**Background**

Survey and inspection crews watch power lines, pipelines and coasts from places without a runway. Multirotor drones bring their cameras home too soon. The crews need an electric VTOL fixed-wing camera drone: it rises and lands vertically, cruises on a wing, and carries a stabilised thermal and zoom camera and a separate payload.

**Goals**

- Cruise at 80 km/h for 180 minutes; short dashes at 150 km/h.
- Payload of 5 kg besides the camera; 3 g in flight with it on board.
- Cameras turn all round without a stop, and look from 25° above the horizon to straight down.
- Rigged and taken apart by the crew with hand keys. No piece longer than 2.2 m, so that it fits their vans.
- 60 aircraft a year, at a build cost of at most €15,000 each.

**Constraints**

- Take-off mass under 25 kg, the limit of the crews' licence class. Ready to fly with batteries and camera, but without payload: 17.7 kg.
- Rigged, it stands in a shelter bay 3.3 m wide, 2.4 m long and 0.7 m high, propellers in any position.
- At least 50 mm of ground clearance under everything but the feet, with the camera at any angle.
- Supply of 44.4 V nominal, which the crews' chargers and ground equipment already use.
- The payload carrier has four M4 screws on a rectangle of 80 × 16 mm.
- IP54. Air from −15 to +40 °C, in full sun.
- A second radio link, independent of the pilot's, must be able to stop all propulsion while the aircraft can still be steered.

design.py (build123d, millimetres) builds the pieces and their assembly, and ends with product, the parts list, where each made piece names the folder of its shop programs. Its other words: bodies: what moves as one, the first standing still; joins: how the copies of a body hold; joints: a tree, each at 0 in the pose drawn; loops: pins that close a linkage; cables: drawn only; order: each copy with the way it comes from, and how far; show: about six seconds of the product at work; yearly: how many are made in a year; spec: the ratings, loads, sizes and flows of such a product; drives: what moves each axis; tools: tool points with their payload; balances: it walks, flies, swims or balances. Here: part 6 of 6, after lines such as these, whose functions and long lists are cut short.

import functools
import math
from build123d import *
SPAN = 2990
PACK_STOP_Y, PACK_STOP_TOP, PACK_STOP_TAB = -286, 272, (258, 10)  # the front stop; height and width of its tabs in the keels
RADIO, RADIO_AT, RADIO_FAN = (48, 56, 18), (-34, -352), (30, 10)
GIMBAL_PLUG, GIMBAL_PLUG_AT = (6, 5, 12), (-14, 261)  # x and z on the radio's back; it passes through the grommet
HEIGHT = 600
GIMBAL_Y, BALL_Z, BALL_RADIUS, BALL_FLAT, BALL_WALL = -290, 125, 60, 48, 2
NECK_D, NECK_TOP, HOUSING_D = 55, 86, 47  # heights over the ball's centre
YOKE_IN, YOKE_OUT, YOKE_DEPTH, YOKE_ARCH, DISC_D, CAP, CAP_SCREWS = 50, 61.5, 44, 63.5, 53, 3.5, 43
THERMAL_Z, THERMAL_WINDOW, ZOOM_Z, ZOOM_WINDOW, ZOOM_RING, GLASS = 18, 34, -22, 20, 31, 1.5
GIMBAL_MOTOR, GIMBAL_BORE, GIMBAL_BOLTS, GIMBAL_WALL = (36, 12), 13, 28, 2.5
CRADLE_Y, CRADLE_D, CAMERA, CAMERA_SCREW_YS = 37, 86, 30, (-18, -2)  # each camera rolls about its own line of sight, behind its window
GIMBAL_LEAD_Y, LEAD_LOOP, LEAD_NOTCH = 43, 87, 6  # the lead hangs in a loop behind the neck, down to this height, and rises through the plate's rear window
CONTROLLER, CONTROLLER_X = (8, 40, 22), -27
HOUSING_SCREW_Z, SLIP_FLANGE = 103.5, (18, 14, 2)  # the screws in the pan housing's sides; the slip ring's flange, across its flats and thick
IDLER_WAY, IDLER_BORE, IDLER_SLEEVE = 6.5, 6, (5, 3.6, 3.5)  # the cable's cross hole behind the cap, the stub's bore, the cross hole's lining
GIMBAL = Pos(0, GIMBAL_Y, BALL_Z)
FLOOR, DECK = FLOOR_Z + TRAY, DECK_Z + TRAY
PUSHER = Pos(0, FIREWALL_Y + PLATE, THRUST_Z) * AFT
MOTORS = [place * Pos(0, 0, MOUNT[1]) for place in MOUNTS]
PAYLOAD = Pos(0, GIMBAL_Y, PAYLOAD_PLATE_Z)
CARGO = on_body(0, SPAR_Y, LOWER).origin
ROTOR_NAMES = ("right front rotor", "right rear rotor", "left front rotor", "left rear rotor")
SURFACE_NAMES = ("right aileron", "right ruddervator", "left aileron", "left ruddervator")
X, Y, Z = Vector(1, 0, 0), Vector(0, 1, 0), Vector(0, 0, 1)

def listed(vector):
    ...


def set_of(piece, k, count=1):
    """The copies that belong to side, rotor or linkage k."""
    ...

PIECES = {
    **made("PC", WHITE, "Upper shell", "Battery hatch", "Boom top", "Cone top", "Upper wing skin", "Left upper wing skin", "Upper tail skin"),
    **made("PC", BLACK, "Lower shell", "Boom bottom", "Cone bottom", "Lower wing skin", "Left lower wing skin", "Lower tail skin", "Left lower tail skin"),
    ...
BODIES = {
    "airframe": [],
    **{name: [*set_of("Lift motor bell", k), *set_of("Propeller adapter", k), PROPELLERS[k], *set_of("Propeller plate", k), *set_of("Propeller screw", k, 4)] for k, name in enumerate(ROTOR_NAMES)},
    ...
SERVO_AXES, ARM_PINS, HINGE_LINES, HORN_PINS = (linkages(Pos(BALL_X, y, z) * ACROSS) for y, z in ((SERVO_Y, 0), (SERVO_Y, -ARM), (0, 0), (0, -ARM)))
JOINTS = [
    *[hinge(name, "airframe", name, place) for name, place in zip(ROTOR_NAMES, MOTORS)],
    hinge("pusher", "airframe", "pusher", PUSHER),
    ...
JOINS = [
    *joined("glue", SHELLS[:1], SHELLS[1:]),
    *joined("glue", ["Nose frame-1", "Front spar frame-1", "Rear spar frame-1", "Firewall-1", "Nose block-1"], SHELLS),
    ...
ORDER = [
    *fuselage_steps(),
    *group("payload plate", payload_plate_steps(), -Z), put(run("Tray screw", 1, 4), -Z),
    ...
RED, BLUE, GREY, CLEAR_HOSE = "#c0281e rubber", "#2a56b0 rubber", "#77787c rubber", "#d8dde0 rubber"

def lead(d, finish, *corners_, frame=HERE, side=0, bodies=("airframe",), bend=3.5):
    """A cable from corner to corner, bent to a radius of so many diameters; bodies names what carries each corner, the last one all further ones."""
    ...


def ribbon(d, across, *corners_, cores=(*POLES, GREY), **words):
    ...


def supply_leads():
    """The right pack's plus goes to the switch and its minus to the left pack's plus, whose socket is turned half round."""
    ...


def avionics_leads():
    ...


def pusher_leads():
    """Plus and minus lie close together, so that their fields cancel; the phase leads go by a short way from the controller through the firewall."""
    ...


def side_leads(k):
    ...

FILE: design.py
def gimbal_leads():
    flange, stub, groove = NECK_TOP + GIMBAL_MOTOR[1] + GIMBAL_WALL + SLIP_FLANGE[2], NECK_TOP - 3, YOKE_OUT - IDLER_WAY
    plug_end, top, stator = RADIO_AT[1] + RADIO[1] / 2 + GIMBAL_PLUG[2], CONTROLLER[2] / 2, CRADLE_Y - 2
    loop = ((GIMBAL_LEAD_Y, LEAD_LOOP), (NECK_D / 2 + 3.5, LEAD_LOOP), (HOUSING_D / 2 + 3.5, flange - 0.5), (HOUSING_D / 2 - 3.5, flange - 0.5), (12, flange + 5.7), (1, flange + 5.7), (1, flange))
    arm = lambda side: [(side * 1.2, 0, stub), (side * 1.2, 0, 70), (side * 28, 0, 67), (side * groove, 0, 38)]
    wires = lambda across, bodies, *corners_: ribbon(0.9, across, *corners_, frame=GIMBAL, bodies=bodies)
    return [
        *ribbon(1.3, X, *[(GIMBAL_PLUG_AT[0], plug_end + y, GIMBAL_PLUG_AT[1]) for y in (0, 4)], (0, PACK_STOP_Y - 6, FLOOR + 1.5), (0, GIMBAL_Y + GIMBAL_LEAD_Y, FLOOR + 1.5),
                *[(GIMBAL * Pos(0, y, z)).position for y, z in loop]),
        *wires(X, ("airframe",), (0, -5, flange), (0, -5, flange + 5.5), (0, -GIMBAL_BOLTS / 2, flange + 5.5), (0, -GIMBAL_BOLTS / 2, flange - 2 - GIMBAL_WALL)),
        *wires(Y, ("yoke",), *arm(1), (groove + 4, 0, 26), (groove + 4, 0, GIMBAL_MOTOR[0] / 2)),
        *wires(Y, (*["yoke"] * 6, "ball"), *arm(-1), (-groove, 0, 0), (-37, 0, 0), (-37, 0, 26), (CONTROLLER_X, 0, 26), (CONTROLLER_X, 0, top)),
        *[wire for z in (THERMAL_Z, ZOOM_Z) for wire in wires(Y, ("ball",), (CONTROLLER_X + 2.5, stator - 1, math.copysign(top, z)), (CONTROLLER_X + 2.5, stator - 1, z), (-GIMBAL_MOTOR[0] / 2, stator, z))],
        lead(2, RED, (CONTROLLER_X, 14, top), (CONTROLLER_X, 14, 27), (-4, 14, 27), (-4, 4, 27), frame=GIMBAL, bodies=("ball", "ball", "thermal camera")),
        lead(2, RED, (CONTROLLER_X, 8, -top), (CONTROLLER_X, 8, -30), (CONTROLLER_X, -14, -30), (-CAMERA / 2, -14, -30), frame=GIMBAL, bodies=("ball", "ball", "ball", "zoom camera"))]


CABLES = [*supply_leads(), *avionics_leads(), *pusher_leads(), *side_leads(0), *side_leads(1), *gimbal_leads()]

product = {
    "name": "Electric VTOL fixed-wing camera drone",
    "yearly": 60,
    "pieces": PIECES,
    "bodies": BODIES,
    "joins": JOINS,
    "joints": JOINTS,
    "loops": [{"between": [f"{name} rod", name], "at": listed(pin.position), "axis": listed(Plane(pin).z_dir)} for name, pin in zip(SURFACE_NAMES, HORN_PINS)],
    "drives": [
        *[{"joint": name, "by": [*set_of("Lift motor base", k), *set_of("Lift motor bell", k)], "rated": 2, "peak": 4, "speed": 5800 * 6} for k, name in enumerate(ROTOR_NAMES)],
        {"joint": "pusher", "by": ["Pusher motor base-1", "Pusher motor bell-1"], "rated": 1.8, "peak": 3, "speed": 8000 * 6},
        *[{"joint": name, "by": [*set_of("Servo", k), *set_of("Servo arm", k)], "rated": 0.8, "peak": 2, "speed": 400} for k, name in enumerate(SURFACE_NAMES)],
        *[{"joint": name, "by": [*set_of("Gimbal stator", k), *set_of("Gimbal rotor", k)], "rated": 0.05, "peak": 0.1, "speed": 120} for k, name in enumerate(("pan", "tilt", "thermal roll", "roll"))]],
    "tools": [{"on": "Cargo block-1", "at": listed(CARGO), "payload_kg": 5}],
    "balances": True,
    # 44.4 V; at 25 kg, 97 A in hover. All five drives at their peak give 12.2 kW and draw 324 A at 85%; on low packs the controllers' limits of 70 A hold the sum to 350 A, for 10 s of a transition or go-around.
    #   Two packs of 360 A in series, anti-spark plugs of 400 A peak, 6 AWG, main switch of 450 A peak that trips only on a short, lugs on the power board.
    #   Each boom, 48 A in hover and 140 A peak: lugs and a 10 AWG pair through the inner wing to the 150 A socket, then a 12 AWG pair to each 80 A controller, and three 12 AWG phase leads and the Hall sensor's lead to its motor.
    #   Pusher, 70 A peak: lugs and a 12 AWG pair under the avionics tray to the fifth controller, three phase leads through the firewall.
    #   Arming first charges the 4 mF of board and controllers through the main switch's 10 ohms, 5 A at most, and closes it after 0.5 s. The lamp on the back takes 14 mA from this bus.
    # Flight supply, from ahead of the main switch: two feeds from the power board, each with a 7.5 A fuse, to the regulator board's eight converters of 5 A, each with a fuse of its own; a 4 A tie fuse lets either feed run them all.
    #   Only pack voltage runs on XT30 plugs.
    #   5 V, one converter on each feed: the autopilot's two inputs, and through it the satellite receiver with compass, ADS-B receiver, air data sensor and the controllers' CAN bus; each controller feeds its rotor's Hall sensor.
    #   8 V, one converter for each servo, 3.5 A at stall: with the autopilot's pulse, through each wing plug to the aileron's servo, and through boom and tail plug to the ruddervator's.
    #   12 V, 2.5 A: radio with its fan, and through it the nose camera and, over a slack loop and the slip ring, the gimbal controller, zoom camera and four motors, each with its own driver and encoder.
    #   5 V, 1 A, a converter of its own: it runs the termination unit and keeps its cell charged; a second lead tells the autopilot the unit's state.
    #   5 V, 0.25 A, from the gimbal controller: thermal camera.
    # The power board's divider gives the autopilot the packs' voltage, and the main switch their current.
    # Stopping: the arming switch and the termination unit lie in series in the main switch's enable loop; either cuts all five motors, and the control surfaces still work.
    #   After a pack change the main switch stays off until that loop has been opened and closed again.
    #   The avionics switch turns all eight converters off by grounding their enable lines, with one contact for each feed; a broken lead leaves them on.
    "cables": CABLES,
    "order": ORDER,
    "show": [
        {"move": {"right aileron": 20, "left aileron": 20, "right ruddervator": 25, "left ruddervator": 25, "pan": 50, "tilt": 20}, "seconds": 1},
        {"move": {"right aileron": -20, "left aileron": -20, "right ruddervator": -25, "left ruddervator": -25, "pan": -50, "roll": 25, "thermal roll": 25}, "seconds": 1},
        {"move": {**dict(zip(ROTOR_NAMES, (1080, -1080, -1080, 1080))), **dict.fromkeys(SURFACE_NAMES, 0), "pan": 0, "tilt": 90, "roll": 0, "thermal roll": 0}, "seconds": 2, "steady": True},
        {"move": {"pusher": 1440, "right ruddervator": 12, "left ruddervator": -12, "pan": 360, "tilt": 15}, "seconds": 2, "steady": True}],
    "spec": {
        "size": [SPAN, None, HEIGHT],
        "grams": 17000 + 700,
        "volts": 44.4,
        "ip": 54,
        "loads": [  # the full payload at 3 g, a front rotor's and the pusher's full thrust
            {"on": "Cargo block-1", "newtons": 150, "way": listed(-Z), "at": listed(CARGO)},
            {"on": "Payload plate-1", "newtons": 150, "way": listed(-Z), "at": listed(PAYLOAD.position)},
            {"on": "Motor mount-1", "newtons": 100, "way": listed(Z), "at": listed(MOTORS[0].position)},
            {"on": "Motor cross-1", "newtons": 80, "way": listed(-Y), "at": listed(PUSHER.position)}]},
}
